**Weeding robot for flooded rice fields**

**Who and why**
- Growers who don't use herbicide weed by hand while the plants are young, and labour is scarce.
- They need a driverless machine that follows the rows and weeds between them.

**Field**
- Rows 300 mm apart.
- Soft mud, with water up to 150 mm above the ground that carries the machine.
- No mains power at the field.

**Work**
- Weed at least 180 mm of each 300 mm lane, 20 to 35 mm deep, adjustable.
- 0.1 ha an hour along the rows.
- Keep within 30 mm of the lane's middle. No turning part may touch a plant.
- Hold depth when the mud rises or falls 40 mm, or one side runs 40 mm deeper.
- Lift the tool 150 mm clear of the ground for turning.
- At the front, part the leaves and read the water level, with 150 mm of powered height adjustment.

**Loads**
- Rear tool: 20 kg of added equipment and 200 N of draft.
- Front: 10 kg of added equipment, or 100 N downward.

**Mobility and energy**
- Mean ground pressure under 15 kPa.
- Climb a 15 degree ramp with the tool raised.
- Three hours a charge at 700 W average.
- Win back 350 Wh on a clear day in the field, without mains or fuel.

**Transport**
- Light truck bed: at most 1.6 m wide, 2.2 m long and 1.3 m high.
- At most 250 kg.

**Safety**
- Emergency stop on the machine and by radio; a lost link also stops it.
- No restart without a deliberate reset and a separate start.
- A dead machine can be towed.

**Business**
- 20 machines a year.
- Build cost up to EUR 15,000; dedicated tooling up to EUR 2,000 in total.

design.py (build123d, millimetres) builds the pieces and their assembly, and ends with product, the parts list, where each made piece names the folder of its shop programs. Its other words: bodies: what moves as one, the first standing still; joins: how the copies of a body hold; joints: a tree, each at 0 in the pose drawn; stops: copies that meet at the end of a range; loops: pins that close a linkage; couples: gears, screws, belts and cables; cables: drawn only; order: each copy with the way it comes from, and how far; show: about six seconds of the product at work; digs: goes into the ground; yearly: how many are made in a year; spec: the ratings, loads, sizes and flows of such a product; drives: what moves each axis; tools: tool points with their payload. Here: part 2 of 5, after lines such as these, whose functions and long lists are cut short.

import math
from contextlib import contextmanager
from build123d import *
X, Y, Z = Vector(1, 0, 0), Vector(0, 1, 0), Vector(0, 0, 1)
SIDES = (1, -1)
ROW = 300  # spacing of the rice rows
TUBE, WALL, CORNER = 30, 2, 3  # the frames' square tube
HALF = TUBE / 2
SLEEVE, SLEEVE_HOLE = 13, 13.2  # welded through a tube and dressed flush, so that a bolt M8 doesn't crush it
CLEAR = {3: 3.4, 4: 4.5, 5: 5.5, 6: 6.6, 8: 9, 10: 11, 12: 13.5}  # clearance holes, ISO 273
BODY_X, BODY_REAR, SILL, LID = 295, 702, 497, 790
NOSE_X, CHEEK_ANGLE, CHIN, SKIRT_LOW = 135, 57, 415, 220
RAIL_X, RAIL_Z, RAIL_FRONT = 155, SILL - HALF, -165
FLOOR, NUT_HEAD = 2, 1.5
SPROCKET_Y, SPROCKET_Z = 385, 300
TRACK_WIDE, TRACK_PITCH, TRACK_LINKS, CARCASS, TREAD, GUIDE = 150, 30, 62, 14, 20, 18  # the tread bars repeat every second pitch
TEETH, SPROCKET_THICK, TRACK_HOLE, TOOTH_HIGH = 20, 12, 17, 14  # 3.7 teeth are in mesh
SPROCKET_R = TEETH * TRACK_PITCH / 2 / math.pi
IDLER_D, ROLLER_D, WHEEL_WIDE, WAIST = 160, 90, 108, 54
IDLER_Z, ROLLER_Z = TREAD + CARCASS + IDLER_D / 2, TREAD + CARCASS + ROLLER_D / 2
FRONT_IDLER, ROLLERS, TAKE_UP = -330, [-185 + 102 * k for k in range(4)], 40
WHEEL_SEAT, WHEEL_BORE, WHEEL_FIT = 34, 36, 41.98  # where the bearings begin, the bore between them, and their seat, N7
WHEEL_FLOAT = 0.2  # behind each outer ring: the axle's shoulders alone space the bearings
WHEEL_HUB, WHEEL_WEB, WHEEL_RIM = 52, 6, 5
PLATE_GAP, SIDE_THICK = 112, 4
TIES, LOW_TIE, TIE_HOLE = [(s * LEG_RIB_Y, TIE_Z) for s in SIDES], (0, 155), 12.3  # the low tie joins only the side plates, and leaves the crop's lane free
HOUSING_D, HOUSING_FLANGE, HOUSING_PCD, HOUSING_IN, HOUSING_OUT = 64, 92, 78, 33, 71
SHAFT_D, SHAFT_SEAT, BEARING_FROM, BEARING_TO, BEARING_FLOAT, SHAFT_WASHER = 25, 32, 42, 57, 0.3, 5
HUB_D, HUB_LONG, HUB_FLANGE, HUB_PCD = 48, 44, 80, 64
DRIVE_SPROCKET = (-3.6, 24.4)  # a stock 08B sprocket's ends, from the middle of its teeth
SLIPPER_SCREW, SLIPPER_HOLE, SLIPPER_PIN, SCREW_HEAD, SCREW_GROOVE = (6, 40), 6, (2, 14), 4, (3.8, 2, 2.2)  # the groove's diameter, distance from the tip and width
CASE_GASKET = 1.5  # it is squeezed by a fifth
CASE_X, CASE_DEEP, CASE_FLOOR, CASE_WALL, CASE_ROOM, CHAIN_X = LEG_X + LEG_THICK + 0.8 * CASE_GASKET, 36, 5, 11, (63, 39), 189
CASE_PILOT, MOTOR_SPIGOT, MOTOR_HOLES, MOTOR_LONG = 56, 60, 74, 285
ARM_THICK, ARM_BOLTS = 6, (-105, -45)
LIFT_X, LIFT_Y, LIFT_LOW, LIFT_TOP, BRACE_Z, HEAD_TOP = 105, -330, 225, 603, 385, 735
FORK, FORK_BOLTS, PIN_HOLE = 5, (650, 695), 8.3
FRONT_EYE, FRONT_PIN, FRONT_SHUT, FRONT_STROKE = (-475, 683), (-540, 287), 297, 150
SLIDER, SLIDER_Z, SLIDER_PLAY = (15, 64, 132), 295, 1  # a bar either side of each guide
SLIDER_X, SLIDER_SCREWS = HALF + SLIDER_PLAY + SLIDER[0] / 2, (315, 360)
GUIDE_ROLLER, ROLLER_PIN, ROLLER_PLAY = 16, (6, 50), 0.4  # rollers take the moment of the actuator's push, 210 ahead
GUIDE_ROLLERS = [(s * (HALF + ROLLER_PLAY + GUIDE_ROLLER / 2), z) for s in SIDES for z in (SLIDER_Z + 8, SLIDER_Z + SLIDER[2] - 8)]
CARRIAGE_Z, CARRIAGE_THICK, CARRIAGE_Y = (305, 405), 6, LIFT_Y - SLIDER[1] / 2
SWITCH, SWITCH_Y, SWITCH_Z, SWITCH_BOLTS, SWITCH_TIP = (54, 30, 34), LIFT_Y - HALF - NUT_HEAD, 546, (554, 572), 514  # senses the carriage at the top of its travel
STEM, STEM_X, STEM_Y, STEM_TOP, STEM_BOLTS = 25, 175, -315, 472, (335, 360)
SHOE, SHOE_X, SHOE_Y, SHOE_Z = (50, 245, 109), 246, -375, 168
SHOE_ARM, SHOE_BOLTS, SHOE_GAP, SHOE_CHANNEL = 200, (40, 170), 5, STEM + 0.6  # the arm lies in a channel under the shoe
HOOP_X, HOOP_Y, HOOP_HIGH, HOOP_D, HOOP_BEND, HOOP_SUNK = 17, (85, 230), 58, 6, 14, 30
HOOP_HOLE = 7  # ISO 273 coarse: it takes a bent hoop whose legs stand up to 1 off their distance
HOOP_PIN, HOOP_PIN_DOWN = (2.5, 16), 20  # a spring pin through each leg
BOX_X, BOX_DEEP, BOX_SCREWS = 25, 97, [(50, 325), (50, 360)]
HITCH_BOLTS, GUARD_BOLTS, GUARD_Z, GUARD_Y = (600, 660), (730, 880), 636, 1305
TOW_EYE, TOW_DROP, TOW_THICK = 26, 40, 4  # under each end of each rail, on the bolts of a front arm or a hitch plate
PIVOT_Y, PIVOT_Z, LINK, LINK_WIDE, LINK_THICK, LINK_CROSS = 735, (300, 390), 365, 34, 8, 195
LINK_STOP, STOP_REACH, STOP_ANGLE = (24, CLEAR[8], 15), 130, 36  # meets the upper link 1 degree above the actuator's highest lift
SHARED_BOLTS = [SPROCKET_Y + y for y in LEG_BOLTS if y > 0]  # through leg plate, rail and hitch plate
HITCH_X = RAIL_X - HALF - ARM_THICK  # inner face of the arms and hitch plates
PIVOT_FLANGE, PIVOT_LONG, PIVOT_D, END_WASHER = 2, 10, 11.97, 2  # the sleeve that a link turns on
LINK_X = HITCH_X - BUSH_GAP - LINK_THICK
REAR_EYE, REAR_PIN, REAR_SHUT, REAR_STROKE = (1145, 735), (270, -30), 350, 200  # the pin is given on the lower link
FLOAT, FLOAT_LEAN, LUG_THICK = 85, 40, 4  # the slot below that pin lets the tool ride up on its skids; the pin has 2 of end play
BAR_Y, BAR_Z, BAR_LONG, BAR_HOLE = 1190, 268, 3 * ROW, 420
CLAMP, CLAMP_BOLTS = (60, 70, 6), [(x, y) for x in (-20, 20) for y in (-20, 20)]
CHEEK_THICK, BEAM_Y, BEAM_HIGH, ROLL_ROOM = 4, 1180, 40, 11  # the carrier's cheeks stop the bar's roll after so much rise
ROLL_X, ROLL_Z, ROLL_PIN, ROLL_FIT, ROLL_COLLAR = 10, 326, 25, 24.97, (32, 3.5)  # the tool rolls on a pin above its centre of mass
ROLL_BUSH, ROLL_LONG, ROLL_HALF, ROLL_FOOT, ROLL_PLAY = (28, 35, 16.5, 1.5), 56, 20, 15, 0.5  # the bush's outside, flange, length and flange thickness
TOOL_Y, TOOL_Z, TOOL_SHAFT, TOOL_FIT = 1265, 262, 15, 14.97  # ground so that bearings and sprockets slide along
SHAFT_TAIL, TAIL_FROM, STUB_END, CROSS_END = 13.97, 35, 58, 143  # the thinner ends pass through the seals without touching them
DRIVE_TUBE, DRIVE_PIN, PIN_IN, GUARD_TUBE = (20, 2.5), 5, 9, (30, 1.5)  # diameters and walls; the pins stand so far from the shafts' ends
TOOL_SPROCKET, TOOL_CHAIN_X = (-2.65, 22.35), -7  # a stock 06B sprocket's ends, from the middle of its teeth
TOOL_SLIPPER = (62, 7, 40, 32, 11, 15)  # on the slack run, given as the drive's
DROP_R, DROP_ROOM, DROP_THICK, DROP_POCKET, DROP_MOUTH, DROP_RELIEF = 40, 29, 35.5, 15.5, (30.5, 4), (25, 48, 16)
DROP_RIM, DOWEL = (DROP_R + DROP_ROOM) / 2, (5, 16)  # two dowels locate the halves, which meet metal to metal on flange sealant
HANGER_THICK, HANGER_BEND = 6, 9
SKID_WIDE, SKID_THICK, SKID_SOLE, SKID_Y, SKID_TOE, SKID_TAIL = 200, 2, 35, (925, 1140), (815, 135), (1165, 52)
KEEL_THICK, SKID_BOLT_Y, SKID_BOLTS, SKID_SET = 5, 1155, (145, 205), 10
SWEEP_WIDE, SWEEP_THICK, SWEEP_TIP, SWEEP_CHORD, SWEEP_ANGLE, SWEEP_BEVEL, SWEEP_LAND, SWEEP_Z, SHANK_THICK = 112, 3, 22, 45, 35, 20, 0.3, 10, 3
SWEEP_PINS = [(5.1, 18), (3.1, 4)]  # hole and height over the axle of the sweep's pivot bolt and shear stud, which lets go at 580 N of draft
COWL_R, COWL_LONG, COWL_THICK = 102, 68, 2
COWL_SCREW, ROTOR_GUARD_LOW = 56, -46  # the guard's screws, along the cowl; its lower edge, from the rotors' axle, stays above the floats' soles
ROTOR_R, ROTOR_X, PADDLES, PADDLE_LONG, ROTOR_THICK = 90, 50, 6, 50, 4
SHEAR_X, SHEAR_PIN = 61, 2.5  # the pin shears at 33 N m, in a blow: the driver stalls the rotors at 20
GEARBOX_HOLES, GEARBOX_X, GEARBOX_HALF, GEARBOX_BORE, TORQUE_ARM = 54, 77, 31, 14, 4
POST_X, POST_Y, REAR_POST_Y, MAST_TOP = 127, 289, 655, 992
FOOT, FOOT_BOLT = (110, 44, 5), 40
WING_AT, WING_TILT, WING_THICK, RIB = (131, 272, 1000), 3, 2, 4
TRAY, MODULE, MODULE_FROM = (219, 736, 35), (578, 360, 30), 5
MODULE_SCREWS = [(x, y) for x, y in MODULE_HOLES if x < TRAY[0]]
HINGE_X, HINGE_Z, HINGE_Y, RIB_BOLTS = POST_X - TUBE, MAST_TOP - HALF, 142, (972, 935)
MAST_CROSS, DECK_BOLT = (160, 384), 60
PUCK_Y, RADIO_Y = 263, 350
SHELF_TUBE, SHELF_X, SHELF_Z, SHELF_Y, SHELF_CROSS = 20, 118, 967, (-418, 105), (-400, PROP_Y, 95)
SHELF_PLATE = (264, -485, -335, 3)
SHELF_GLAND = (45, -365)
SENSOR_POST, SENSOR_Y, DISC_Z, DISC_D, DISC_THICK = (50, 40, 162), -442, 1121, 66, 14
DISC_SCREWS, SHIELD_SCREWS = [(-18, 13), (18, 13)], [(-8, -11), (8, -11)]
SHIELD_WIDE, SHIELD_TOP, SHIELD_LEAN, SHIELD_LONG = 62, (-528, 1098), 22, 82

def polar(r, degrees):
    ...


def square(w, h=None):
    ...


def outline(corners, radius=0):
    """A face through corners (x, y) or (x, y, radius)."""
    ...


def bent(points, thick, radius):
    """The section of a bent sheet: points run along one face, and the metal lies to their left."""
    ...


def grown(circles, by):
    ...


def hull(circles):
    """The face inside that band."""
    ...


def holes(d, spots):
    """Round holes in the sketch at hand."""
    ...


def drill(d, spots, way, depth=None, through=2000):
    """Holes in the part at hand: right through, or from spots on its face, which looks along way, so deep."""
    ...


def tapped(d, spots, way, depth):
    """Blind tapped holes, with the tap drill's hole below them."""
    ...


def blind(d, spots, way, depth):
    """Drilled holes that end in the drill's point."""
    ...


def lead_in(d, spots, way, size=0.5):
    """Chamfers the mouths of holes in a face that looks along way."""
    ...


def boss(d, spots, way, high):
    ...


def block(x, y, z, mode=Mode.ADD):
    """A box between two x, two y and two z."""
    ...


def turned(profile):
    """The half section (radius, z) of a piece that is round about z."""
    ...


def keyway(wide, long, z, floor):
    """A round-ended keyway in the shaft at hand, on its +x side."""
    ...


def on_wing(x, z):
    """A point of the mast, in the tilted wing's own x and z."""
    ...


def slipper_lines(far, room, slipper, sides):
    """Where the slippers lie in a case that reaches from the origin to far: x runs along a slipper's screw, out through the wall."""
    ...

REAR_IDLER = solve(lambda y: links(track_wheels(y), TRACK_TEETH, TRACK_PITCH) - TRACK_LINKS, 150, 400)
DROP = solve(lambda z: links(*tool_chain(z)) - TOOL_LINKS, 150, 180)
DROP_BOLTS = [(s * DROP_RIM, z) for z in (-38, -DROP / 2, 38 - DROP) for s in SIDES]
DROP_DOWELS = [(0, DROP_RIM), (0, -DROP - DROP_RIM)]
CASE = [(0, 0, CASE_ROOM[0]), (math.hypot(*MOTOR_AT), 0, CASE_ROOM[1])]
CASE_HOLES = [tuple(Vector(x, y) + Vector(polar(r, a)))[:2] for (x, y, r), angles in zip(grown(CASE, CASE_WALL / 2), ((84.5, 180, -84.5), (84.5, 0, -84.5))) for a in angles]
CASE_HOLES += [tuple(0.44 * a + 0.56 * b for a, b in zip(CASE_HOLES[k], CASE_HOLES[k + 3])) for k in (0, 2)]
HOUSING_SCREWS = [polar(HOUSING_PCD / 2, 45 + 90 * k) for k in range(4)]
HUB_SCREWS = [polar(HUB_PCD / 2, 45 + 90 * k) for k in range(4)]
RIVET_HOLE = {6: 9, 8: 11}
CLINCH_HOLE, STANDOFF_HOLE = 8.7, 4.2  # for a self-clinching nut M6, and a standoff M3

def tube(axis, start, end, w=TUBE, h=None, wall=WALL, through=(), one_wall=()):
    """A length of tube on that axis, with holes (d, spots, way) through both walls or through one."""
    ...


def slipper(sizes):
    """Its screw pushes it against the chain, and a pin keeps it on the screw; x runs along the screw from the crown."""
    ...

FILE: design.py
def make_case_gasket():
    with BuildPart() as gasket:
        with BuildSketch():
            add(hull(grown(CASE, CASE_WALL)))
            add(hull(CASE), mode=Mode.SUBTRACT)
            holes(CLEAR[5], CASE_HOLES)
        extrude(amount=CASE_GASKET)
    return gasket.part


def make_side_plate():
    idler, roller = IDLER_Z - SPROCKET_Z, ROLLER_Z - SPROCKET_Z
    with BuildPart() as plate:
        with BuildSketch(Plane.YZ):
            add(hull([(0, 0, 62), (FRONT_IDLER, idler, 38), (ROLLERS[0], roller, 22), (ROLLERS[-1], roller, 22), (REAR_IDLER + 8, idler, 38)]))
            for s, far in ((-1, [(180, -95), (285, -162), (262, -200)]), (1, [(150, -95), (170, -125), (170, -200)])):  # mud falls out here
                add(outline([(s * y, z) for y, z in [(28, -200), (28, -66), (104, -42), (124, -95), *far]], 10), mode=Mode.SUBTRACT)
            holes(HOUSING_D + 0.3, [(0, 0)])
            holes(CLEAR[5], HOUSING_SCREWS)
            holes(TIE_HOLE, [(y, z - SPROCKET_Z) for y, z in [*TIES, LOW_TIE]])
            holes(10.3, [(FRONT_IDLER, idler), *((y, roller) for y in ROLLERS)])
            with Locations((REAR_IDLER, idler)):
                SlotCenterToCenter(TAKE_UP, 10.3, mode=Mode.SUBTRACT)
        extrude(amount=SIDE_THICK)
    return plate.part


def bush(outside, bore, long, edge=0.5):
    with BuildPart() as piece:
        Cylinder(outside / 2, long, align=(Align.CENTER, Align.CENTER, Align.MIN))
        chamfer(piece.edges().filter_by(GeomType.CIRCLE), edge)
        Hole(bore / 2)
    return piece.part


def make_plate_spacer():
    return bush(24, 12.5, PLATE_GAP)


def make_axle_collar():
    return bush(30, 10.5, 16)


def make_tension_lug():
    with BuildPart() as lug:
        block((0, 18), (-10, 10), (-10, 10))
        drill(8, [(9, 0, 0)], Y)  # M8
    return lug.part


def spool_profile(d):
    """Half of a wheel that straddles the track's guide lugs, from its middle outward: outside and bore."""
    end, hub, waist = WHEEL_WIDE / 2, PLATE_GAP / 2 - 1, WHEEL_BORE / 2 + WHEEL_WEB  # the hub runs close to the side plate, which shields the seal
    outside = [(waist, WAIST / 2), (d / 2, WAIST / 2), (d / 2, end - 2), (d / 2 - 2, end), (WHEEL_HUB / 2, end), (WHEEL_HUB / 2, hub)]
    shoulder = WHEEL_SEAT - WHEEL_FLOAT
    return outside, [(WHEEL_FIT / 2 + 0.5, hub), (WHEEL_FIT / 2, hub - 0.5), (WHEEL_FIT / 2, shoulder), (WHEEL_BORE / 2, shoulder)]  # seats for 6004 and its seal


def spool(d, lightening=()):
    half = sum(spool_profile(d), [])
    with BuildPart() as wheel:
        revolve(turned(half + [(r, -z) for r, z in half[::-1]]), Axis.Z)
        with BuildSketch(*[Plane.XY.offset(z) for z in (WAIST / 2 + WHEEL_WEB, -WHEEL_WIDE / 2)]):
            Circle(d / 2 - WHEEL_RIM)
            Circle(WHEEL_HUB / 2, mode=Mode.SUBTRACT)
        extrude(amount=(WHEEL_WIDE - WAIST) / 2 - WHEEL_WEB, mode=Mode.SUBTRACT)
        if lightening:
            drill(24, lightening, Z)
    return wheel.part


def make_idler():
    return spool(IDLER_D, [polar(50, 45 * k) for k in range(8)])


def make_roller():
    return spool(ROLLER_D)


AXLE_THREAD, AXLE_TIP = 20, PLATE_GAP / 2 - 0.2  # short of the plate, so that the end screw clamps sleeve and bearing
AXLE_HALF = [(9, AXLE_TIP), (10, AXLE_TIP - 1), (10, WHEEL_SEAT), (12.5, WHEEL_SEAT)]


def make_wheel_axle():
    with BuildPart() as axle:
        half = [(0, AXLE_TIP), *AXLE_HALF]
        revolve(turned(half + [(r, -z) for r, z in half[::-1]]), Axis.Z)
        for s in SIDES:
            tapped(10, [(0, 0, s * AXLE_TIP)], Z * s, AXLE_THREAD)
    return axle.part


WHEEL_SLEEVE = (25, 20.05, PLATE_GAP / 2 - WHEEL_SEAT - 12)  # outside a bearing 6004; the seal runs on it


def make_wheel_sleeve():
    return bush(*WHEEL_SLEEVE)


SHAFT_START, SHAFT_STEP = CHAIN_X + DRIVE_SPROCKET[0] + 1 - ROW, CHAIN_X + DRIVE_SPROCKET[1] - ROW  # the shaft's z is 0 in the middle of the track
SHAFT_END = BEARING_TO - 1  # both ends stop short, so that the end screws draw their stacks tight
SHAFT_PROFILE = [(SHAFT_D / 2 - 1, SHAFT_END), (SHAFT_D / 2, SHAFT_END - 1), (SHAFT_D / 2, -BEARING_TO), (SHAFT_SEAT / 2, -BEARING_TO),
                 (SHAFT_SEAT / 2, SHAFT_STEP), (SHAFT_D / 2, SHAFT_STEP), (SHAFT_D / 2, SHAFT_START + 1), (SHAFT_D / 2 - 1, SHAFT_START)]
SHAFT_KEYS = [(8, 32, 0, SHAFT_D / 2 - 4), (8, 22, SHAFT_START + 13, SHAFT_D / 2 - 4)]  # DIN 6885: width, length, middle, floor


def make_sprocket_shaft():
    with BuildPart() as shaft:
        revolve(turned([(0, SHAFT_END), *SHAFT_PROFILE, (0, SHAFT_START)]), Axis.Z)
        for key in SHAFT_KEYS:
            keyway(*key)
        tapped(8, [(0, 0, SHAFT_END)], Z, 18)
        tapped(8, [(0, 0, SHAFT_START)], -Z, 18)
    return shaft.part


HUB_BORE, HUB_KEY = SHAFT_D + 0.03, (8.04, SHAFT_D / 2 + 3.3)  # keyway DIN 6885, D10
SEAL_SLEEVE = (SHAFT_SEAT, HUB_BORE, BEARING_FROM - HUB_LONG / 2)


def make_seal_sleeve():
    return bush(*SEAL_SLEEVE)


HOUSING_FACE = PLATE_GAP / 2 + SIDE_THICK
HOUSING_OUTSIDE = [(HOUSING_D / 2 - 1, HOUSING_IN), (HOUSING_D / 2, HOUSING_IN + 1), (HOUSING_D / 2, HOUSING_FACE), (HOUSING_FLANGE / 2, HOUSING_FACE), (HOUSING_FLANGE / 2, HOUSING_OUT - 1), (HOUSING_FLANGE / 2 - 1, HOUSING_OUT)]
HOUSING_INSIDE = [(26.5, HOUSING_IN), (26, HOUSING_IN + 0.5), (26, BEARING_TO + BEARING_FLOAT), (20, BEARING_TO + BEARING_FLOAT), (20, HOUSING_OUT - 0.5), (20.5, HOUSING_OUT)]  # 6205, sliding, and seal 52; cap 40


def make_bearing_housing():
    with BuildPart() as housing:
        revolve(turned(HOUSING_OUTSIDE + HOUSING_INSIDE[::-1]), Axis.Z)
        drill(CLEAR[5], HOUSING_SCREWS, Z)
    return housing.part


NOSE_D, NOSE_END, NOSE_GROOVE = CASE_PILOT - 0.06, ROW - CASE_X - CASE_DEEP - 0.2, (53.6, 2)  # for an O-ring 53 x 1.5
NOSE_RING = ROW - CASE_X - CASE_DEEP - CASE_FLOOR / 2
NOSE_OUTSIDE = [(NOSE_D / 2, HOUSING_OUT), (NOSE_D / 2, NOSE_END - 0.5), (NOSE_D / 2 - 0.5, NOSE_END)]


def make_inner_housing():
    """Its nose centres the shaft in the chain case, and shuts the case."""
    with BuildPart() as housing:
        revolve(turned(HOUSING_OUTSIDE + NOSE_OUTSIDE + [(HOUSING_INSIDE[3][0], NOSE_END)] + HOUSING_INSIDE[3::-1]), Axis.Z)
        with BuildSketch(Plane.XY.offset(NOSE_RING)):
            Circle(CASE_PILOT / 2)
            Circle(NOSE_GROOVE[0] / 2, mode=Mode.SUBTRACT)
        extrude(amount=NOSE_GROOVE[1] / 2, both=True, mode=Mode.SUBTRACT)
        drill(CLEAR[5], HOUSING_SCREWS, Z)
    return housing.part


HUB_OUTSIDE = [(HUB_D / 2 - 1, HUB_LONG / 2), (HUB_D / 2, HUB_LONG / 2 - 1), (HUB_D / 2, -SPROCKET_THICK / 2), (HUB_FLANGE / 2, -SPROCKET_THICK / 2), (HUB_FLANGE / 2, -HUB_LONG / 2 + 1), (HUB_FLANGE / 2 - 1, -HUB_LONG / 2)]


def make_sprocket_hub():
    with BuildPart() as hub:
        revolve(turned([(HUB_BORE / 2, HUB_LONG / 2 - 0.5), (HUB_BORE / 2 + 0.5, HUB_LONG / 2), *HUB_OUTSIDE, (HUB_BORE / 2, -HUB_LONG / 2)]), Axis.Z)
        block((0, HUB_KEY[1]), (-HUB_KEY[0] / 2, HUB_KEY[0] / 2), (-HUB_LONG, HUB_LONG), Mode.SUBTRACT)
        drill(8, HUB_SCREWS, Z)  # M8
    return hub.part


def make_track_sprocket():
    root, tip, half = SPROCKET_R - CARCASS / 2, SPROCKET_R + TOOTH_HIGH, TRACK_HOLE / 2 - 1
    with BuildPart() as sprocket:
        with BuildSketch():
            Circle(root)
            with PolarLocations(0, TEETH, start_angle=90):
                add(outline([(root - 4, -half), (SPROCKET_R, -half, 20), (tip, -2, 1.5), (tip, 2, 1.5), (SPROCKET_R, half, 20), (root - 4, half)]))
            holes(HUB_D + 0.3, [(0, 0)])
            holes(CLEAR[8], HUB_SCREWS)
            holes(26, [polar(60, 36 * k) for k in range(10)])
        extrude(amount=SPROCKET_THICK / 2, both=True)
    return sprocket.part


# Front lift
def plate_yz(corners, thick, bores=(), radius=6):
    """A flat plate that lies in y and z, with holes (d, spots)."""
    with BuildPart() as plate:
        with BuildSketch(Plane.YZ):
            add(outline(corners, radius))
            for d, spots in bores:
                holes(d, spots)
        extrude(amount=thick)
    return plate.part


BRACE_Y = LIFT_Y + 2 * TUBE


def make_front_arm():
    corners = [(-25, SILL - 3), (-128, SILL - 3), (-128, 455), (-170, CHIN - 8), (BRACE_Y - 20, CHIN - 8), (BRACE_Y - 20, LIFT_LOW + 18), (LIFT_Y - 18, LIFT_LOW + 18), (LIFT_Y - 18, LIFT_LOW - 18), (-255, LIFT_LOW - 18), (-200, 340), (-25, 440)]
    return plate_yz(corners, ARM_THICK, [(CLEAR[8], [*((y, RAIL_Z) for y in ARM_BOLTS), (BRACE_Y, BRACE_Z), (LIFT_Y, LIFT_LOW)])])


def make_lift_cross_tube():
    return tube("x", -HITCH_X, HITCH_X, one_wall=[(4, [(0, 0, -HALF)], -Z)])


def make_lift_guide():
    return tube("z", LIFT_LOW + HALF, LIFT_TOP - HALF, one_wall=[(RIVET_HOLE[6], [(0, -HALF, z) for z in SWITCH_BOLTS], -Y)])  # the holes also vent the welds


def make_lift_top_bar():
    return tube("x", -LIFT_X - HALF, LIFT_X + HALF)


def make_lift_brace():
    return tube("z", BRACE_Z - HALF, LIFT_TOP + HALF)


def make_head_post():
    return tube("z", LIFT_TOP - HALF, HEAD_TOP, through=[(SLEEVE_HOLE, [(0, 0, z) for z in FORK_BOLTS], X)])


def make_head_fork():
    (y, z), post = FRONT_EYE, LIFT_Y - TUBE
    return plate_yz([(post + 14, 636), (post + 14, 710), (post - 20, 710), (y - 13, z + 13, 11), (y - 13, z - 13, 11), (post - 50, z - 13), (post - 20, 636)], FORK, [(CLEAR[8], [(post, h) for h in FORK_BOLTS]), (PIN_HOLE, [FRONT_EYE])])


def make_slider():
    """Two of these flank a guide, and hold the pins of four rollers between them; the face at -x looks to the guide."""
    wide, deep, high = SLIDER
    with BuildPart() as slider:
        block((-wide / 2, wide / 2), (-deep / 2, deep / 2), (SLIDER_Z, SLIDER_Z + high))
        blind(ROLLER_PIN[0], [(-wide / 2, y, z) for y, z in GUIDE_ROLLERS], -X, ROLLER_PIN[1] / 2 - HALF - SLIDER_PLAY + 0.5)
        drill(CLEAR[5], [(0, 0, z) for z in SLIDER_SCREWS], Y)
    return slider.part


GUIDE_ROLLER_SIZES = (GUIDE_ROLLER, ROLLER_PIN[0] + 0.1, TUBE + 2 * SLIDER_PLAY - 0.6)


def make_guide_roller():
    return bush(*GUIDE_ROLLER_SIZES)


def make_carriage():
    x, front = STEM_X - STEM / 2, CARRIAGE_Y - CARRIAGE_THICK
    with BuildPart() as carriage:
        extrude(Pos(0, 0, CARRIAGE_Z[0]) * bent([(-x, STEM_Y + 16), (-x, front), (x, front), (x, STEM_Y + 16)], CARRIAGE_THICK, CARRIAGE_THICK + 2), amount=CARRIAGE_Z[1] - CARRIAGE_Z[0])
        drill(CLEAR[8], [(0, STEM_Y, z) for z in STEM_BOLTS], X)
        drill(5, [(s * LIFT_X + k * SLIDER_X, 0, z) for s in SIDES for k in SIDES for z in SLIDER_SCREWS], Y)  # M5
        drill(CLEAR[5], [(s * u, 0, z) for s in SIDES for u, z in BOX_SCREWS], Y)
    return carriage.part


def make_carriage_lug():
    (y, z), back = FRONT_PIN, CARRIAGE_Y - CARRIAGE_THICK
    return plate_yz([(back, CARRIAGE_Z[0] + 4, 0), (back, CARRIAGE_Z[1] - 4, 0), (back - 95, CARRIAGE_Z[1] - 4), (y + 52, z + 13), (y - 13, z + 13, 11), (y - 13, z - 13, 11), (y + 70, z - 13)], FORK, [(PIN_HOLE, [FRONT_PIN])])


def make_stem():
    return tube("z", SHOE_Z + STEM, STEM_TOP, STEM, through=[(SLEEVE_HOLE, [(0, 0, z) for z in STEM_BOLTS], X)])


def make_stem_foot():
    return tube("y", SHOE_Y, STEM_Y + STEM / 2, STEM)


def make_crossbar():
    end = SHOE_X + SHOE[0] / 2
    return tube("x", -end, end, STEM)


def make_shoe_arm():
    return tube("y", 0, SHOE_ARM, STEM, through=[(CLEAR[6], [(0, y, 0) for y in SHOE_BOLTS], X)])


def make_shoe():
    """Parts the crop ahead of a track."""
    wide, long, high = SHOE
    with BuildPart() as shoe:
        block((-wide / 2, wide / 2), (SHOE_GAP, long), (0, high))
        block((-SHOE_CHANNEL / 2, SHOE_CHANNEL / 2), (0, long), (0, STEM), Mode.SUBTRACT)
        blind(HOOP_HOLE, [(s * HOOP_X, y, high) for s in SIDES for y in HOOP_Y], Z, HOOP_SUNK + 1)
        for s in SIDES:
            blind(HOOP_PIN[0], [(s * wide / 2, y, high - HOOP_PIN_DOWN) for y in HOOP_Y], X * s, HOOP_PIN[1] + 1)
        drill(CLEAR[6], [(0, y, STEM / 2) for y in SHOE_BOLTS], X)
    return shoe.part


def make_shoe_hoop():
    top = HOOP_HIGH - HOOP_D / 2
    with BuildPart() as hoop:
        with BuildLine(Plane.YZ) as path:
            FilletPolyline((HOOP_Y[0], -HOOP_SUNK), (HOOP_Y[0], top), (HOOP_Y[1], top), (HOOP_Y[1], -HOOP_SUNK), radius=HOOP_BEND)
        with BuildSketch(Plane((0, HOOP_Y[0], -HOOP_SUNK))):
            Circle(HOOP_D / 2)
        sweep(path=path.wire())
        drill(HOOP_PIN[0], [(0, y, -HOOP_PIN_DOWN) for y in HOOP_Y], X)
    return hoop.part


# Rear lift
LINK_STOP_AT = tuple(Vector(PIVOT_Y, PIVOT_Z[1]) + Vector(STOP_REACH, (LINK_WIDE + LINK_STOP[0]) / 2).rotate(Axis.Z, STOP_ANGLE))[:2]


def make_hitch_plate():
    """Four bolts hold it to the rail; it shares the front two with the leg plate."""
    low, top, front, rear, (y, z) = PIVOT_Z[0] - 22, GUARD_Z + 18, SHARED_BOLTS[0] - 16, GUARD_BOLTS[1] + 20, LINK_STOP_AT
    corners = [(front, SILL - 3), (front, 462), (690, 405), (712, low), (PIVOT_Y + 24, low), (PIVOT_Y + 30, 410), (y + 16, z - 12), (rear, 610), (rear, top), (BODY_REAR + 10, top), (BODY_REAR + 10, SILL - 3)]
    with BuildPart() as plate:
        with BuildSketch(Plane.YZ):
            add(outline(corners, 6))
            add(outline([(PIVOT_Y + 15, z - 20), (y - 12, z + 25), (rear - 40, GUARD_Z - 25), (PIVOT_Y + 15, GUARD_Z - 25)], 12), mode=Mode.SUBTRACT)
            holes(CLEAR[8], [*((u, RAIL_Z) for u in [*SHARED_BOLTS, *HITCH_BOLTS]), *((u, GUARD_Z) for u in GUARD_BOLTS), LINK_STOP_AT])
            holes(PIVOT_BORE, [(PIVOT_Y, h) for h in PIVOT_Z])
        extrude(amount=ARM_THICK)
    return plate.part


def make_link_stop():
    return bush(*LINK_STOP)


def make_tow_eye():
    """For towing and lashing; y and z from the middle of its two bolts."""
    half = (HITCH_BOLTS[1] - HITCH_BOLTS[0]) / 2
    with BuildPart() as eye:
        with BuildSketch(Plane.YZ):
            add(hull([(half, 0, 12), (-half, 0, 12), (0, -TOW_DROP, TOW_EYE / 2 + 11)]))
            holes(CLEAR[8], [(s * half, 0) for s in SIDES])
            holes(TOW_EYE, [(0, -TOW_DROP)])
        extrude(amount=TOW_THICK)
    return eye.part


def make_rear_frame_side():
    return tube("y", BODY_REAR + 10, GUARD_Y - HALF, through=[(SLEEVE_HOLE, [(0, y, 0) for y in GUARD_BOLTS], X)])


def make_rear_frame_end():
    return tube("x", -RAIL_X - HALF, RAIL_X + HALF)


def make_rear_fork():
    (y, z), front, top = REAR_EYE, GUARD_Y - HALF, GUARD_Z + HALF
    return plate_yz([(front + 26, top, 0), (front + 26, top + 14), (y + 15, z + 14), (y - 14, z + 14, 11), (y - 14, z - 13, 11), (y + 45, z - 34), (front - 18, top - 26), (front, top - 26, 0), (front, top, 0)], FORK, [(PIN_HOLE, [REAR_EYE])])


def make_link():
    with BuildPart() as link:
        with BuildSketch(Plane.YZ):
            with Locations((LINK / 2, 0)):
                SlotCenterToCenter(LINK, LINK_WIDE)
            holes(14, [(0, 0), (LINK, 0)])  # bushes 12 x 14, reamed
        extrude(amount=LINK_THICK)
    return link.part


def make_link_cross_tube():
    return tube("x", -LINK_X, LINK_X, one_wall=[(4, [(60, 0, -HALF)], -Z)])


def make_link_lug():
    rear, slot = LINK_CROSS + HALF, Pos(*REAR_PIN) * Rot(0, 0, -FLOAT_LEAN)
    rim = [(*tuple((slot * Pos(u, v)).position)[:2], 10) for u, v in ((14, 20), (14, -FLOAT - 14), (-14, -FLOAT - 14))]
    corners = [(rear - 26, -HALF, 0), (rear, -HALF, 0), (rear, 11, 0), (rear + 12, 11), *rim, (rear - 26, -HALF - 12)]
    with BuildPart() as lug:
        with BuildSketch(Plane.YZ):
            add(outline(corners, 6))
            with Locations(slot * Pos(0, -FLOAT / 2)):
                SlotCenterToCenter(FLOAT, PIN_HOLE, rotation=90, mode=Mode.SUBTRACT)
        extrude(amount=LUG_THICK)
    return lug.part

PIVOT_PROFILE = [(PIVOT_D / 2 - 0.5, PIVOT_FLANGE + PIVOT_LONG), (PIVOT_D / 2, PIVOT_FLANGE + PIVOT_LONG - 0.5), (PIVOT_D / 2, PIVOT_FLANGE), (10, PIVOT_FLANGE), (10, 0)]
PIVOT_BORE = 8.4


def make_pivot_sleeve():
    """A bolt clamps it to the plate, and leaves the link's bush free."""
    with BuildPart() as sleeve:
        revolve(turned([(PIVOT_BORE / 2, PIVOT_PROFILE[0][1]), *PIVOT_PROFILE, (PIVOT_BORE / 2, 0)]), Axis.Z)
    return sleeve.part


def make_carrier_cheek():
    """Its jaw stops the bar's roll, and its edge backs the bar up when an outer rotor strikes."""
    y, jaw, edge, top = PIVOT_Y + LINK, BAR_Z + HALF + ROLL_ROOM, BAR_Y - HALF - 1, ROLL_Z + BEAM_HIGH / 2 + 6
    corners = [(y - 16, PIVOT_Z[0] - 16, 12), (edge - 20, BAR_Z - 20), (edge, BAR_Z - 20), (edge, jaw, 1), (BAR_Y + HALF, jaw, 3), (BAR_Y + HALF, top), (y + 8, PIVOT_Z[1] + 16, 12), (y - 16, PIVOT_Z[1] + 16, 12)]
    with BuildPart() as plate:
        with BuildSketch(Plane.YZ):
            add(outline(corners, 6))
            add(outline([(y + 4, PIVOT_Z[0] + 20), (BEAM_Y - 38, PIVOT_Z[0] - 2), (BEAM_Y - 38, top - 6), (y + 4, PIVOT_Z[1] - 18)], 8), mode=Mode.SUBTRACT)
            holes(PIVOT_BORE, [(y, z) for z in PIVOT_Z])
        extrude(amount=CHEEK_THICK)
    return plate.part


def make_carrier_beam():
    return tube("x", -HITCH_X, HITCH_X, TUBE, BEAM_HIGH, through=[(ROLL_PIN + 0.2, [(ROLL_X, 0, 0)], Y)], one_wall=[(4, [(-60, 0, -BEAM_HIGH / 2)], -Z)])


ROLL_FRONT = BEAM_Y + HALF + ROLL_COLLAR[1] + ROLL_BUSH[3]  # the block's front face
ROLL_END = ROLL_COLLAR[1] + ROLL_LONG + 2 * ROLL_BUSH[3] + ROLL_PLAY
ROLL_JOURNAL = [(ROLL_FIT / 2 - 1, ROLL_END), (ROLL_FIT / 2, ROLL_END - 1), (ROLL_FIT / 2, ROLL_COLLAR[1]), (ROLL_COLLAR[0] / 2, ROLL_COLLAR[1])]
ROLL_SPIGOT = [(ROLL_PIN / 2 - 1, -TUBE), (ROLL_PIN / 2, 1 - TUBE), (ROLL_PIN / 2, 0), (ROLL_COLLAR[0] / 2, 0)]
ROLL_THREAD = 18


def make_roll_pin():
    """Welded through both walls of the beam, whose rear face is z = 0."""
    with BuildPart() as pin:
        revolve(turned([(0, ROLL_END), *ROLL_JOURNAL, *ROLL_SPIGOT[::-1], (0, -TUBE)]), Axis.Z)
        tapped(8, [(0, 0, ROLL_END)], Z, ROLL_THREAD)
    return pin.part


ROLL_SOLE, ROLL_WIDE = BAR_Z + HALF - ROLL_Z, (ROLL_HALF - CLAMP[0], ROLL_HALF)
ROLL_BLOCK = [(BAR_Y - ROLL_FRONT - CLAMP[1] / 2, ROLL_SOLE), (BAR_Y - ROLL_FRONT + CLAMP[1] / 2, ROLL_SOLE), (BAR_Y - ROLL_FRONT + CLAMP[1] / 2, -ROLL_HALF, 11), (ROLL_LONG, -ROLL_HALF),
              (ROLL_LONG, ROLL_HALF), (0, ROLL_HALF), (0, ROLL_SOLE + ROLL_FOOT, 11), (BAR_Y - ROLL_FRONT - CLAMP[1] / 2, ROLL_SOLE + ROLL_FOOT)]
ROLL_DOWEL, DOWEL_OUT = (BAR_Y - ROLL_FRONT, ROLL_SOLE, -ROLL_X), 5  # centres the bar, so that the tool hangs level


def make_roll_block():
    """Clamps the middle hanger to the bar. From the front of its bore, which runs along x; y is the height."""
    with BuildPart() as piece:
        extrude(Pos(0, 0, ROLL_WIDE[0]) * outline(ROLL_BLOCK), amount=CLAMP[0])
        drill(ROLL_BUSH[0], [(0, 0, 0)], X)
        lead_in(ROLL_BUSH[0], [(ROLL_LONG, 0, 0)], X)
        feet = [(BAR_Y - ROLL_FRONT + v, ROLL_SOLE, u - ROLL_X) for u, v in CLAMP_BOLTS]
        drill(6, [p for p in feet if p[0] < 0], -Y, ROLL_FOOT)  # M6
        tapped(6, [p for p in feet if p[0] > 0], -Y, ROLL_FOOT + 2)
        drill(DOWEL[0], [ROLL_DOWEL], Y)  # reamed H7
    return piece.part


# Weeding tool
def make_tool_bar():
    return tube("x", -BAR_LONG / 2, BAR_LONG / 2, through=[(CLEAR[8], [(s * BAR_HOLE, 0, 0) for s in SIDES], Z)], one_wall=[(DOWEL[0] + 0.1, [(0, 0, HALF)], Z)])


def make_clamp_plate():
    with BuildPart() as plate:
        with BuildSketch():
            RectangleRounded(*CLAMP[:2], 3)
            holes(CLEAR[6], CLAMP_BOLTS)
        extrude(amount=CLAMP[2])
    return plate.part


def make_hanger():
    """Under the bar, from the bar's middle: its flange carries the drop case behind the bar and the skid ahead of it."""
    x, y, z = -DROP_THICK - HANGER_THICK, TOOL_Y - BAR_Y, TOOL_Z - BAR_Z + HALF
    reach, below, front, low = CLAMP[1] / 2, -HANGER_THICK - HANGER_BEND - 3, SKID_BOLT_Y - BAR_Y - 15, SKID_BOLTS[0] - 15 - BAR_Z + HALF
    with BuildPart() as hanger:
        extrude(Plane.XZ.offset(reach) * bent([(CLAMP[0] / 2, 0), (x, 0), (x, -30)], HANGER_THICK, HANGER_BEND), amount=2 * reach, dir=Y)
        extrude(Plane.YZ.offset(x) * outline([(-reach, below, 0), (y + 45, below), (y + 45, z - DROP / 2 - 11), (y - 50, z - DROP / 2 - 11), (front + 35, low), (front, low), (front, below - 14)], 6), amount=HANGER_THICK)
        drill(CLEAR[6], [(u, v, 0) for u, v in CLAMP_BOLTS], Z, HANGER_THICK)
        drill(CLEAR[5], [(x, y + u, z + v) for u, v in DROP_BOLTS[:4]], -X, HANGER_THICK)
        drill(CLEAR[8], [(x, SKID_BOLT_Y - BAR_Y, h - BAR_Z + HALF) for h in SKID_BOLTS], -X, HANGER_THICK)
    return hanger.part


def make_skid():
    """A float with a high toe: the three press on the mud with 2 kPa."""
    with BuildPart() as skid:
        extrude(Plane.YZ * bent([SKID_TOE, *((y, SKID_SOLE) for y in SKID_Y), SKID_TAIL], SKID_THICK, 2 * SKID_THICK), amount=SKID_WIDE / 2, both=True)
    return skid.part


def make_skid_keel():
    """Welded along the skid; its slots set the rotors about 19 to 39 deep."""
    ramp = (Vector(SKID_TOE) - Vector(SKID_Y[0], SKID_SOLE)).normalized()
    heel = Vector(SKID_Y[0] + SKID_THICK * math.tan(math.radians(ramp.get_angle(-X)) / 2), SKID_SOLE + SKID_THICK)
    toe, top = heel + ramp * 135, SKID_BOLTS[1] + SKID_SET + 12
    corners = [(toe.X, toe.Y, 0), (heel.X, heel.Y, 3 * SKID_THICK), (SKID_Y[1] - 3, heel.Y, 0), (SKID_BOLT_Y + 30, 120), (SKID_BOLT_Y + 30, top), (SKID_BOLT_Y - 25, top), (SKID_BOLT_Y - 50, 92, 30), (heel.X - 15, 82, 30), (toe.X + 8, toe.Y + 8)]
    with BuildPart() as keel:
        with BuildSketch(Plane.YZ):
            add(outline(corners, 6))
            with Locations(*[(SKID_BOLT_Y, z) for z in SKID_BOLTS]):
                SlotCenterToCenter(2 * SKID_SET, CLEAR[8], rotation=90, mode=Mode.SUBTRACT)
        extrude(amount=KEEL_THICK)
    return keel.part


SWEEP_WING = SWEEP_TIP + SWEEP_WIDE / 2 * math.tan(math.radians(SWEEP_ANGLE))
SWEEP_EDGE = [(-SWEEP_WIDE / 2, SWEEP_WING), (0, SWEEP_TIP), (SWEEP_WIDE / 2, SWEEP_WING)]  # y from the rotors' axle


def make_sweep(bevelled=True):
    """A duckfoot blade that cuts the strip between two rotors."""
    with BuildPart() as blade:
        extrude(outline(SWEEP_EDGE + [(x, y + SWEEP_CHORD, 3) for x, y in SWEEP_EDGE[::-1]]), amount=SWEEP_THICK)
        for s in SIDES if bevelled else ():
            with Locations(Pos(0, SWEEP_TIP, SWEEP_LAND) * Rot(0, 0, s * SWEEP_ANGLE) * Rot(SWEEP_BEVEL, 0, 0)):
                Box(2 * SWEEP_WIDE, 40, 10, align=(Align.CENTER, Align.CENTER, Align.MIN), mode=Mode.SUBTRACT)
    return blade.part


def make_sweep_shank():
    """One lies on each side of the case; when the stud shears, the sweep swings back, away from the rotors. y and z from the rotors' axle."""
    front, top, foot = DROP_RIM - 11, SWEEP_PINS[0][1] + 11, SWEEP_Z + SWEEP_THICK - TOOL_Z + DROP
    return plate_yz([(front, top, 10), (front, -10, 30), (58, foot, 0), (88, foot, 0), (DROP_RIM + 11, top, 10)], SHANK_THICK, [(d, [(DROP_RIM, z)]) for d, z in SWEEP_PINS])


COWL_SCREWS = [(Vector(COWL_SCREW, *polar(COWL_R, a)), Vector(0, *polar(1, a))) for a in (30, 150)]  # on the sloping faces, and where these look


def make_rotor_cowl():
    """Covers a rotor from above, ahead and behind; x from its foot, y and z from the rotors' axle."""
    corner = COWL_R / math.cos(math.radians(30))
    with BuildPart() as cowl:
        extrude(Plane.YZ.offset(3 * COWL_THICK) * bent([polar(corner, 60 * k) for k in range(4)], COWL_THICK, COWL_THICK), amount=COWL_LONG - 3 * COWL_THICK)
        extrude(Plane.XZ * bent([(20, COWL_R), (0, COWL_R), (0, DROP / 2 - 9)], COWL_THICK, COWL_THICK), amount=46, both=True)
        drill(CLEAR[5], [(0, y, z + DROP) for y, z in DROP_BOLTS[2:4]], -X, COWL_THICK)
        for spot, way in COWL_SCREWS:
            drill(CLINCH_HOLE, [spot], way, COWL_THICK + 1)
    return cowl.part


def make_rotor_guard():
    """Closes a cowl's outer end, and comes off for the shear pin; x, y and z as the cowl's."""
    end = COWL_LONG + COWL_THICK
    with BuildPart() as tab:
        extrude(Plane.XZ * bent([(COWL_SCREW - 10, COWL_R), (end, COWL_R), (end, COWL_R - 12)], COWL_THICK, COWL_THICK), amount=15, both=True)
        drill(CLEAR[6], [(COWL_SCREW, 0, 0)], Z)
    with BuildPart() as guard:
        extrude(Plane.YZ.offset(end) * outline([*(polar(112, 60 * k) for k in range(4)), (-90, ROTOR_GUARD_LOW), (90, ROTOR_GUARD_LOW)], 6), amount=COWL_THICK)
        with Locations(Rot(60, 0, 0), Rot(-60, 0, 0)):
            add(tab.part)
    return guard.part


def make_torque_arm():
    """Forks over the bar, and leaves the gearmotor to ride on the shaft."""
    y, z, jaw = BAR_Y - TOOL_Y, BAR_Z - TOOL_Z, HALF + 0.5
    corners = [(38, -38), (38, 38), (-38, 38), (y - 12, z + jaw + 11), (y - 12, z + jaw), (y + HALF + 2, z + jaw), (y + HALF + 2, z - jaw), (y - 12, z - jaw), (y - 12, z - jaw - 11), (-38, -38)]
    return plate_yz(corners, TORQUE_ARM, [(CLEAR[6], square(GEARBOX_HOLES)), (DROP_MOUTH[0], [(0, 0)])], 3)


DROP_SEATS = [(31.98, DROP_POCKET + 9), (30, DROP_THICK - DROP_MOUTH[1])]  # bearing 6002, seal 15 x 30 x 7
DOWEL_DEEP = DOWEL[1] / 2 + 1
SLIPPER_LINE = slipper_lines((0, -DROP), [DROP_ROOM] * 2, TOOL_SLIPPER, [1])[0]
DROP_THREAD = (DROP_R, -TOOL_SLIPPER[0], -TOOL_CHAIN_X)  # M6: the slipper's screw in one half, a grease nipple in the other


def make_drop_case():
    """Half of a sealed, grease-filled chain case; z = 0 is the joint, and the lower shaft lies at -y."""
    shafts, (r, start, deep) = [(0, 0), (0, -DROP)], DROP_RELIEF
    with BuildPart() as case:
        extrude(hull([(*p, DROP_R) for p in shafts]), amount=DROP_THICK)
        extrude(hull([(*p, DROP_ROOM) for p in shafts]), amount=DROP_POCKET, mode=Mode.SUBTRACT)
        extrude(Pos(0, 0, DROP_THICK - deep) * hull([(0, -start, r), (0, start - DROP, r)]), amount=deep, mode=Mode.SUBTRACT)
        for top, (d, floor) in zip((DROP_POCKET, DROP_SEATS[0][1]), DROP_SEATS):
            drill(d, shafts, -Z, floor)
            lead_in(d, [(*p, top) for p in shafts], -Z, 0.4)
        drill(DROP_MOUTH[0], [(*p, DROP_THICK) for p in shafts], Z, DROP_MOUTH[1])  # takes a guard tube, or a rotor hub's collar as a labyrinth
        drill(CLEAR[5], DROP_BOLTS, Z)
        drill(DOWEL[0], DROP_DOWELS, -Z, DOWEL_DEEP)  # reamed H7
        drill(DOWEL[0] - 0.2, DROP_DOWELS, -Z, DOWEL_DEEP + 2)
        for d, z in SWEEP_PINS:
            drill(d, [(s * DROP_RIM, z - DROP) for s in SIDES], Z)
        drill(SLIPPER_SCREW[0], [DROP_THREAD], X, DROP_R - DROP_ROOM)
    return case.part


def make_tool_slipper():
    return slipper(TOOL_SLIPPER)


CLIP_GROOVE = (14.3, 1.1)  # for a circlip DIN 471
STACK_GROOVE = TOOL_CHAIN_X + TOOL_SPROCKET[0] - CLIP_GROOVE[1]  # its clip lies between spacer and sprocket, which fill the room between the bearings: a shaft has 0.3 of end play
SPACER_SIZES = (20, TOOL_SHAFT + 0.1, round(DROP_POCKET - 0.15 + STACK_GROOVE, 2))


def make_sprocket_spacer():
    return bush(*SPACER_SIZES)


AXLE_KEY, GEARBOX_KEY = (5, 16, 0, TOOL_SHAFT / 2 - 3), (5, 16, GEARBOX_X, GEARBOX_BORE / 2 - 3)
HUB_END, AXLE_END, STUB_BACK = SHEAR_X + 7, SHEAR_X + 11, DROP_SEATS[0][1]
GROOVE_FROM = HUB_END + 0.2
STUB_GROOVES = [STACK_GROOVE, -STACK_GROOVE - CLIP_GROOVE[1]]  # one for each way round
AXLE_GROOVES = [-GROOVE_FROM - CLIP_GROOVE[1], STACK_GROOVE, GROOVE_FROM]


def clip_grooves(starts):
    """Grooves for circlips in the shaft at hand."""
    with BuildSketch() as groove:
        Circle(TOOL_SHAFT / 2)
        Circle(CLIP_GROOVE[0] / 2, mode=Mode.SUBTRACT)
    extrude([Pos(0, 0, z) * groove.face() for z in starts], amount=CLIP_GROOVE[1], mode=Mode.SUBTRACT)


def shaft_tail(end):
    """The thinner end of a shaft, from its tip to the seal's land."""
    return [(SHAFT_TAIL / 2 - 1, end), (SHAFT_TAIL / 2, end - 1), (SHAFT_TAIL / 2, TAIL_FROM), (TOOL_FIT / 2, TAIL_FROM - 2)]


def make_cross_shaft():
    """Runs in the middle case alone, and carries the gearmotor."""
    with BuildPart() as shaft:
        revolve(turned([(0, CROSS_END), *shaft_tail(CROSS_END), *((r, -z) for r, z in shaft_tail(STUB_END)[::-1]), (0, -STUB_END)]), Axis.Z)
        clip_grooves([STACK_GROOVE])
        keyway(*AXLE_KEY)
        keyway(*GEARBOX_KEY)
        drill(DRIVE_PIN, [(0, 0, CROSS_END - PIN_IN), (0, 0, PIN_IN - STUB_END)], X)
    return shaft.part


def make_stub_shaft():
    with BuildPart() as shaft:
        revolve(turned([(0, STUB_END), *shaft_tail(STUB_END), (TOOL_FIT / 2, 1 - STUB_BACK), (TOOL_FIT / 2 - 1, -STUB_BACK), (0, -STUB_BACK)]), Axis.Z)
        clip_grooves(STUB_GROOVES)
        keyway(*AXLE_KEY)
        drill(DRIVE_PIN, [(0, 0, STUB_END - PIN_IN)], X)
    return shaft.part


def round_tube(d, wall, long):
    with BuildPart() as piece:
        Cylinder(d / 2, long)
        Hole(d / 2 - wall)
    return piece.part


TUBE_LAP = 8  # a drive tube reaches so far past each pin
DRIVE_SPANS = {"Long": (STUB_END - PIN_IN - ROW, PIN_IN - STUB_END), "Short": (CROSS_END - PIN_IN, ROW - STUB_END + PIN_IN)}  # from pin to pin
MOUTH_FLOOR = DROP_THICK - DROP_MOUTH[1]
GUARD_SPANS = {"Long": (MOUTH_FLOOR - ROW, -MOUTH_FLOOR), "Short": (GEARBOX_X + GEARBOX_HALF, ROW - MOUTH_FLOOR)}


def tube_slots(span):
    """Width, length and middle of the slots, which open at a drive tube's ends."""
    return [(DRIVE_PIN + 0.3, 2 * (TUBE_LAP + DRIVE_PIN / 2 + 0.4), s * ((span[1] - span[0]) / 2 + TUBE_LAP)) for s in SIDES]


def drive_tube(span):
    """Floats on two cross pins, so that the cases needn't be in line."""
    with BuildPart() as piece:
        add(round_tube(*DRIVE_TUBE, span[1] - span[0] + 2 * TUBE_LAP))
        for slot in tube_slots(span):
            keyway(*slot, -DRIVE_TUBE[0] / 2)
    return piece.part


def make_long_drive_tube():
    return drive_tube(DRIVE_SPANS["Long"])


def make_short_drive_tube():
    return drive_tube(DRIVE_SPANS["Short"])


def guard_tube(span):
    """Stands still round a drive tube, where it crosses a row of rice."""
    return round_tube(*GUARD_TUBE, round(span[1] - span[0] - 0.7))


def make_long_guard_tube():
    return guard_tube(GUARD_SPANS["Long"])


def make_short_guard_tube():
    return guard_tube(GUARD_SPANS["Short"])


def make_rotor_axle():
    with BuildPart() as axle:
        Cylinder(TOOL_FIT / 2, 2 * AXLE_END)
        chamfer(axle.edges().filter_by(GeomType.CIRCLE), 1)
        clip_grooves(AXLE_GROOVES)
        keyway(*AXLE_KEY)
        drill(SHEAR_PIN, [(0, 0, s * SHEAR_X) for s in SIDES], X)
    return axle.part


ROTOR_HUB = [(11.5, HUB_END), (12, HUB_END - 0.5), (12, ROTOR_X), (DROP_MOUTH[0] / 2 - 0.5, ROTOR_X), (DROP_MOUTH[0] / 2 - 0.5, MOUTH_FLOOR + 0.6)]
ROTOR_BORE = TOOL_SHAFT + 0.05


def make_rotor_hub():
    with BuildPart() as hub:
        revolve(turned([(ROTOR_BORE / 2, HUB_END), *ROTOR_HUB, (ROTOR_BORE / 2, ROTOR_HUB[-1][1])]), Axis.Z)
        drill(SHEAR_PIN, [(0, 0, SHEAR_X)], X)
    return hub.part


def make_rotor():
    """A star whose arms each carry a toothed paddle."""
    inner, outer, edge = 60, ROTOR_R - 2, 14
    with BuildPart() as arm:
        extrude(Plane.YZ.offset(inner) * bent([(-edge, 0), (edge + 2, 0), (edge + 2, PADDLE_LONG)], ROTOR_THICK, ROTOR_THICK + 1), amount=outer - inner)
        extrude(outline([(0, -16), (inner, -edge), (inner, edge - 2 * ROTOR_THICK), (0, 16)]), amount=ROTOR_THICK)
        for z in (24, 39):
            extrude(Plane.XZ * outline([(outer + 1, z - 5.5), (outer + 1, z + 5.5), (outer - 11, z, 1.2)]), amount=-2 * edge, mode=Mode.SUBTRACT)
    with BuildPart() as rotor:
        with PolarLocations(0, PADDLES):
            add(arm.part)
        drill(24.3, [(0, 0)], Z)
    return rotor.part


# Mast and wings
def make_mast_post():
    return tube("z", LID + FOOT[2], MAST_TOP, through=[(SLEEVE_HOLE, [(0, 0, z) for z in RIB_BOLTS], Y)])


def make_rear_post():
    return tube("z", LID + FOOT[2], MAST_TOP - TUBE, one_wall=[(4, [(0, HALF, LID + 20)], Y)])


def make_post_foot():
    with BuildPart() as foot:
        with BuildSketch():
            RectangleRounded(*FOOT[:2], 6)
            holes(CLEAR[8], [(s * FOOT_BOLT, 0) for s in SIDES])
        extrude(amount=FOOT[2])
    return foot.part


def make_mast_rail():
    return tube("y", -HINGE_Y, HINGE_Y, one_wall=[(4, [(0, -60, -HALF)], -Z)])


def make_mast_cross_tube():
    return tube("x", HALF - HINGE_X, HINGE_X - HALF, one_wall=[(RIVET_HOLE[6], [(s * DECK_BOLT, 0, HALF) for s in SIDES], Z)])


def make_mast_spine():
    return tube("y", MAST_CROSS[1] + HALF, REAR_POST_Y + HALF)


def make_mast_tongue():
    return tube("y", SHELF_Y[1], MAST_CROSS[0] - HALF)


def make_antenna_deck():
    with BuildPart() as deck:
        with BuildSketch():
            with Locations((0, sum(MAST_CROSS) / 2)):
                RectangleRounded(2 * (HINGE_X - HALF) - 8, MAST_CROSS[1] - MAST_CROSS[0] + TUBE, 5)
            holes(CLEAR[6], [(s * DECK_BOLT, y) for s in SIDES for y in MAST_CROSS])
            holes(CLEAR[4], [(s * 15, y) for s in SIDES for y in (PUCK_Y, RADIO_Y)])
            holes(14, [(0, PUCK_Y), (0, RADIO_Y)])
        extrude(amount=3)
    return deck.part


MODULE_Y = RIB / 2 + 1 + MODULE[1] / 2
RIB_LAP = 100


def make_wing_tray():
    long, wide, high = TRAY
    with BuildPart() as tray:
        extrude(Plane.YZ.offset(6) * bent([(-wide / 2, high), (-wide / 2, 0), (wide / 2, 0), (wide / 2, high)], WING_THICK, WING_THICK), amount=long - 6)
        extrude(Plane.XZ * bent([(0, high), (0, 0), (20, 0)], WING_THICK, WING_THICK), amount=wide / 2 - 6, both=True)
        with BuildSketch():
            with Locations(*[(long / 2, s * MODULE_Y) for s in SIDES]):
                RectangleRounded(long - 80, MODULE[1] - 70, 15)
            with Locations((long, 0)):
                Rectangle(2 * (long - RIB_LAP), RIB + 0.3)
        extrude(amount=WING_THICK, mode=Mode.SUBTRACT)
        drill(CLEAR[6], [(MODULE_FROM + x, s * MODULE_Y + y) for s in SIDES for x, y in MODULE_SCREWS], Z)
    return tray.part


def make_wing_rib():
    """Laps into the tray between the two modules, and sets the wing's tilt on the post."""
    with BuildPart() as rib:
        with BuildSketch(Plane.XZ):
            add(outline([(5, WING_THICK + 0.3), (5, 32), (32, 32), (104, 70, 60), (176, 32), (TRAY[0], 32, 3), (TRAY[0], -8, 3), (95, -8, 40), (11, -44, 12), (7, -79, 8), (-21, -79, 4), (-17, -10, 4), (10, 0), (RIB_LAP, 0), (RIB_LAP, WING_THICK + 0.3)]))
            holes(CLEAR[8], [on_wing(POST_X, z) for z in RIB_BOLTS])
        extrude(amount=RIB / 2, both=True)
    return rib.part


def make_wing_lug():
    x, z = on_wing(HINGE_X, HINGE_Z)
    with BuildPart() as lug:
        with BuildSketch(Plane.XZ):
            add(outline([(0, 5, 0), (0, 31, 0), (-18, 31), (x - 14, z + 8), (x - 14, z - 14, 10), (x + 14, z - 14, 10), (-8, 5, 2)], 6))
            holes(CLEAR[8], [(x, z)])
        extrude(amount=RIB / 2, both=True)
    return lug.part


# Shelf and sensor head
def make_shelf_side():
    return tube("y", *SHELF_Y, SHELF_TUBE)


def make_shelf_cross_tube():
    return tube("x", SHELF_TUBE / 2 - SHELF_X, SHELF_X - SHELF_TUBE / 2, SHELF_TUBE, through=[(SLEEVE_HOLE, [(0, 0, 0)], Z)])


def make_shelf_post():
    high = SHELF_Z - SHELF_TUBE / 2 - LID
    with BuildPart() as post:
        block((-12.5, 12.5), (-12.5, 12.5), (0, high))
        tapped(8, [(0, 0, 0)], -Z, 22)
        tapped(8, [(0, 0, high)], Z, 22)
    return post.part


def make_shelf_plate():
    wide, front, rear, thick = SHELF_PLATE
    with BuildPart() as plate:
        with BuildSketch():
            with Locations((0, (front + rear) / 2)):
                RectangleRounded(wide, rear - front, 3)
            holes(CLEAR[6], [(s * 14, SENSOR_Y) for s in SIDES])
            holes(16.3, [SHELF_GLAND])  # gland M16
        extrude(amount=thick)
    return plate.part


SHELF_TOP = SHELF_Z + SHELF_TUBE / 2 + SHELF_PLATE[3]
DISC_Y = SENSOR_Y - SENSOR_POST[1] / 2


def make_sensor_post():
    wide, deep, high = SENSOR_POST
    with BuildPart() as post:
        block((-wide / 2, wide / 2), (-deep / 2, deep / 2), (0, high))
        tapped(6, [(s * 14, 0, 0) for s in SIDES], -Z, 20)
        tapped(5, [(x, -deep / 2, DISC_Z - SHELF_TOP + z) for x, z in DISC_SCREWS], -Y, 16)
    return post.part


def make_sensor_disc():
    with BuildPart() as disc:
        Cylinder(DISC_D / 2, DISC_THICK, align=(Align.CENTER, Align.CENTER, Align.MIN))
        chamfer(disc.edges().filter_by(GeomType.CIRCLE).sort_by(Axis.Z)[-1], 2)
        drill(CLEAR[5], DISC_SCREWS, Z)
        drill(4, SHIELD_SCREWS, Z)  # M4
    return disc.part


SHIELD = Pos(0, *SHIELD_TOP) * Rot(-SHIELD_LEAN, 0, 0)  # its top front edge: y runs back along the roof, -z down the face


def make_sensor_shield():
    """Keeps sun and rain off the range finder, and hangs it from the disc."""
    back = DISC_Y - DISC_THICK
    heel = (back, SHIELD_TOP[1] - (back - SHIELD_TOP[0]) * math.tan(math.radians(SHIELD_LEAN)))
    toe = tuple((SHIELD * Pos(0, 0, -SHIELD_LONG)).position)[1:]
    with BuildPart() as shield:
        extrude(Plane.YZ * bent([toe, SHIELD_TOP, heel, (back, DISC_Z - 3)], 2, 2), amount=SHIELD_WIDE / 2, both=True)
        for s in SIDES:
            block((s * 17, s * SHIELD_WIDE), (back - 3, back + 1), (heel[1] + 14, DISC_Z), Mode.SUBTRACT)
        drill(CLEAR[4], [(x, back - 3, DISC_Z + z) for x, z in SHIELD_SCREWS], -Y, 4)
        with Locations(*[SHIELD * Pos(s * 18, 16, 0) for s in SIDES]):
            Cylinder(CLEAR[4] / 2, 8, mode=Mode.SUBTRACT)
    return shield.part


# Standard parts
FLATS = {3: 5.5, 4: 7, 5: 8, 6: 10, 8: 13, 10: 16, 12: 18, 16: 24, 25: 32}


def hexagon(flats, low, high, mode=Mode.ADD):
    extrude(Pos(0, 0, low) * outline([polar(flats / math.sqrt(3), 60 * k) for k in range(6)]), amount=high - low, mode=mode)


def socket_screw(d, long):
    """ISO 4762"""
    with BuildPart() as screw:
        boss(d, [(0, 0, 0)], -Z, long)
        boss({3: 5.5, 4: 7, 5: 8.5, 6: 10, 8: 13}[d], [(0, 0, 0)], Z, d)
        hexagon({3: 2.5, 4: 3, 5: 4, 6: 5, 8: 6}[d], 0.45 * d, d, Mode.SUBTRACT)
    return screw.part


def button_screw(d, long):
    """ISO 7380"""
    r, high = {4: 3.8, 5: 4.75, 6: 5.25}[d], 0.55 * d
    with BuildPart() as screw:
        revolve(turned([(0, -long), (d / 2, -long), (d / 2, 0), (r, 0), (r, 0.15 * high), (0.8 * r, 0.65 * high), (0.45 * r, high), (0, high)]), Axis.Z)
        hexagon(0.6 * d, 0.4 * high, high, Mode.SUBTRACT)
    return screw.part


def hex_bolt(d, long):
    """ISO 4017"""
    with BuildPart() as bolt:
        boss(d, [(0, 0, 0)], -Z, long)
        hexagon(FLATS[d], 0, {6: 4, 8: 5.3, 10: 6.4, 12: 7.5}[d])
    return bolt.part


def plain_pin(d, long):
    with BuildPart() as pin:
        boss(d, [(0, 0, 0)], -Z, long)
    return pin.part


def hex_nut(d, high):
    with BuildPart() as nut:
        hexagon(FLATS[d], 0, high)
        Hole(d / 2)
    return nut.part


def lock_nut(d):
    """ISO 10511"""
    steel, high = {3: (2.4, 4), 5: (4.7, 6.2), 6: (5.2, 7), 8: (6.8, 9.2), 10: (8.4, 11.4), 12: (10.8, 14.4)}[d]
    with BuildPart() as nut:
        hexagon(FLATS[d], 0, steel)
        boss(0.88 * FLATS[d], [(0, 0, 0)], Z, high)
        Hole(d / 2)
    return nut.part


def round_part(*profile):
    with BuildPart() as part:
        revolve(turned(list(profile)), Axis.Z)
    return part.part


def ring(bore, outside, wide):
    return round_part((bore / 2, 0), (outside / 2, 0), (outside / 2, wide), (bore / 2, wide))


def lip_seal(shaft, outside):
    """DIN 3760, 7 wide; the air side is z = 0."""
    r, big = shaft / 2, outside / 2
    return round_part((r + 1.5, 0), (big, 0), (big, 7), (big - 1.5, 7), (big - 1.5, 2), (r + 2.5, 2), (r + 2, 6.5), (r, 5), (r + 1.4, 2))


def cap_seal(outside, wide=7):
    r = outside / 2
    return round_part((0, 0), (r, 0), (r, wide), (r - 2, wide), (r - 2, 2), (0, 2))


def rivet_nut(d):
    r, head, long = RIVET_HOLE[d] / 2, {6: 6.5, 8: 8}[d], {6: 14, 8: 16.5}[d]
    return round_part((d / 2, -long), (r, -long), (r, 0), (head, 0), (head, NUT_HEAD), (0.6 * d, NUT_HEAD), (0.6 * d, -long / 2), (d / 2, -long / 2))


def make_actuator_pin():
    """Shoulder screw ISO 7379, 8 x 40; z = 0 is the shoulder."""
    with BuildPart() as screw:
        boss(6, [(0, 0, 0)], -Z, 11)
        boss(8, [(0, 0, 0)], Z, 40)
        boss(13, [(0, 0, 40)], Z, 5.5)
        hexagon(4, 42, 46, Mode.SUBTRACT)
    return screw.part


def parallel_key(wide, high, long):
    with BuildPart() as key:
        with BuildSketch(Plane((0, 0, 0), Z, X)):
            SlotOverall(long, wide)
        extrude(amount=high)
    return key.part


def tube_plug(w):
    with BuildPart() as plug:
        extrude(outline(sorted(square(w), key=lambda p: math.atan2(p[1], p[0])), CORNER), amount=3)
        extrude(outline(sorted(square(w - 2 * WALL), key=lambda p: math.atan2(p[1], p[0])), CORNER - WALL), amount=-12)
        block((4 - w / 2, w / 2 - 4), (4 - w / 2, w / 2 - 4), (-12, 0), Mode.SUBTRACT)
    return plug.part


def o_ring(bore, cord):
    with BuildPart() as piece:
        Torus((bore + cord) / 2, cord / 2)
    return piece.part
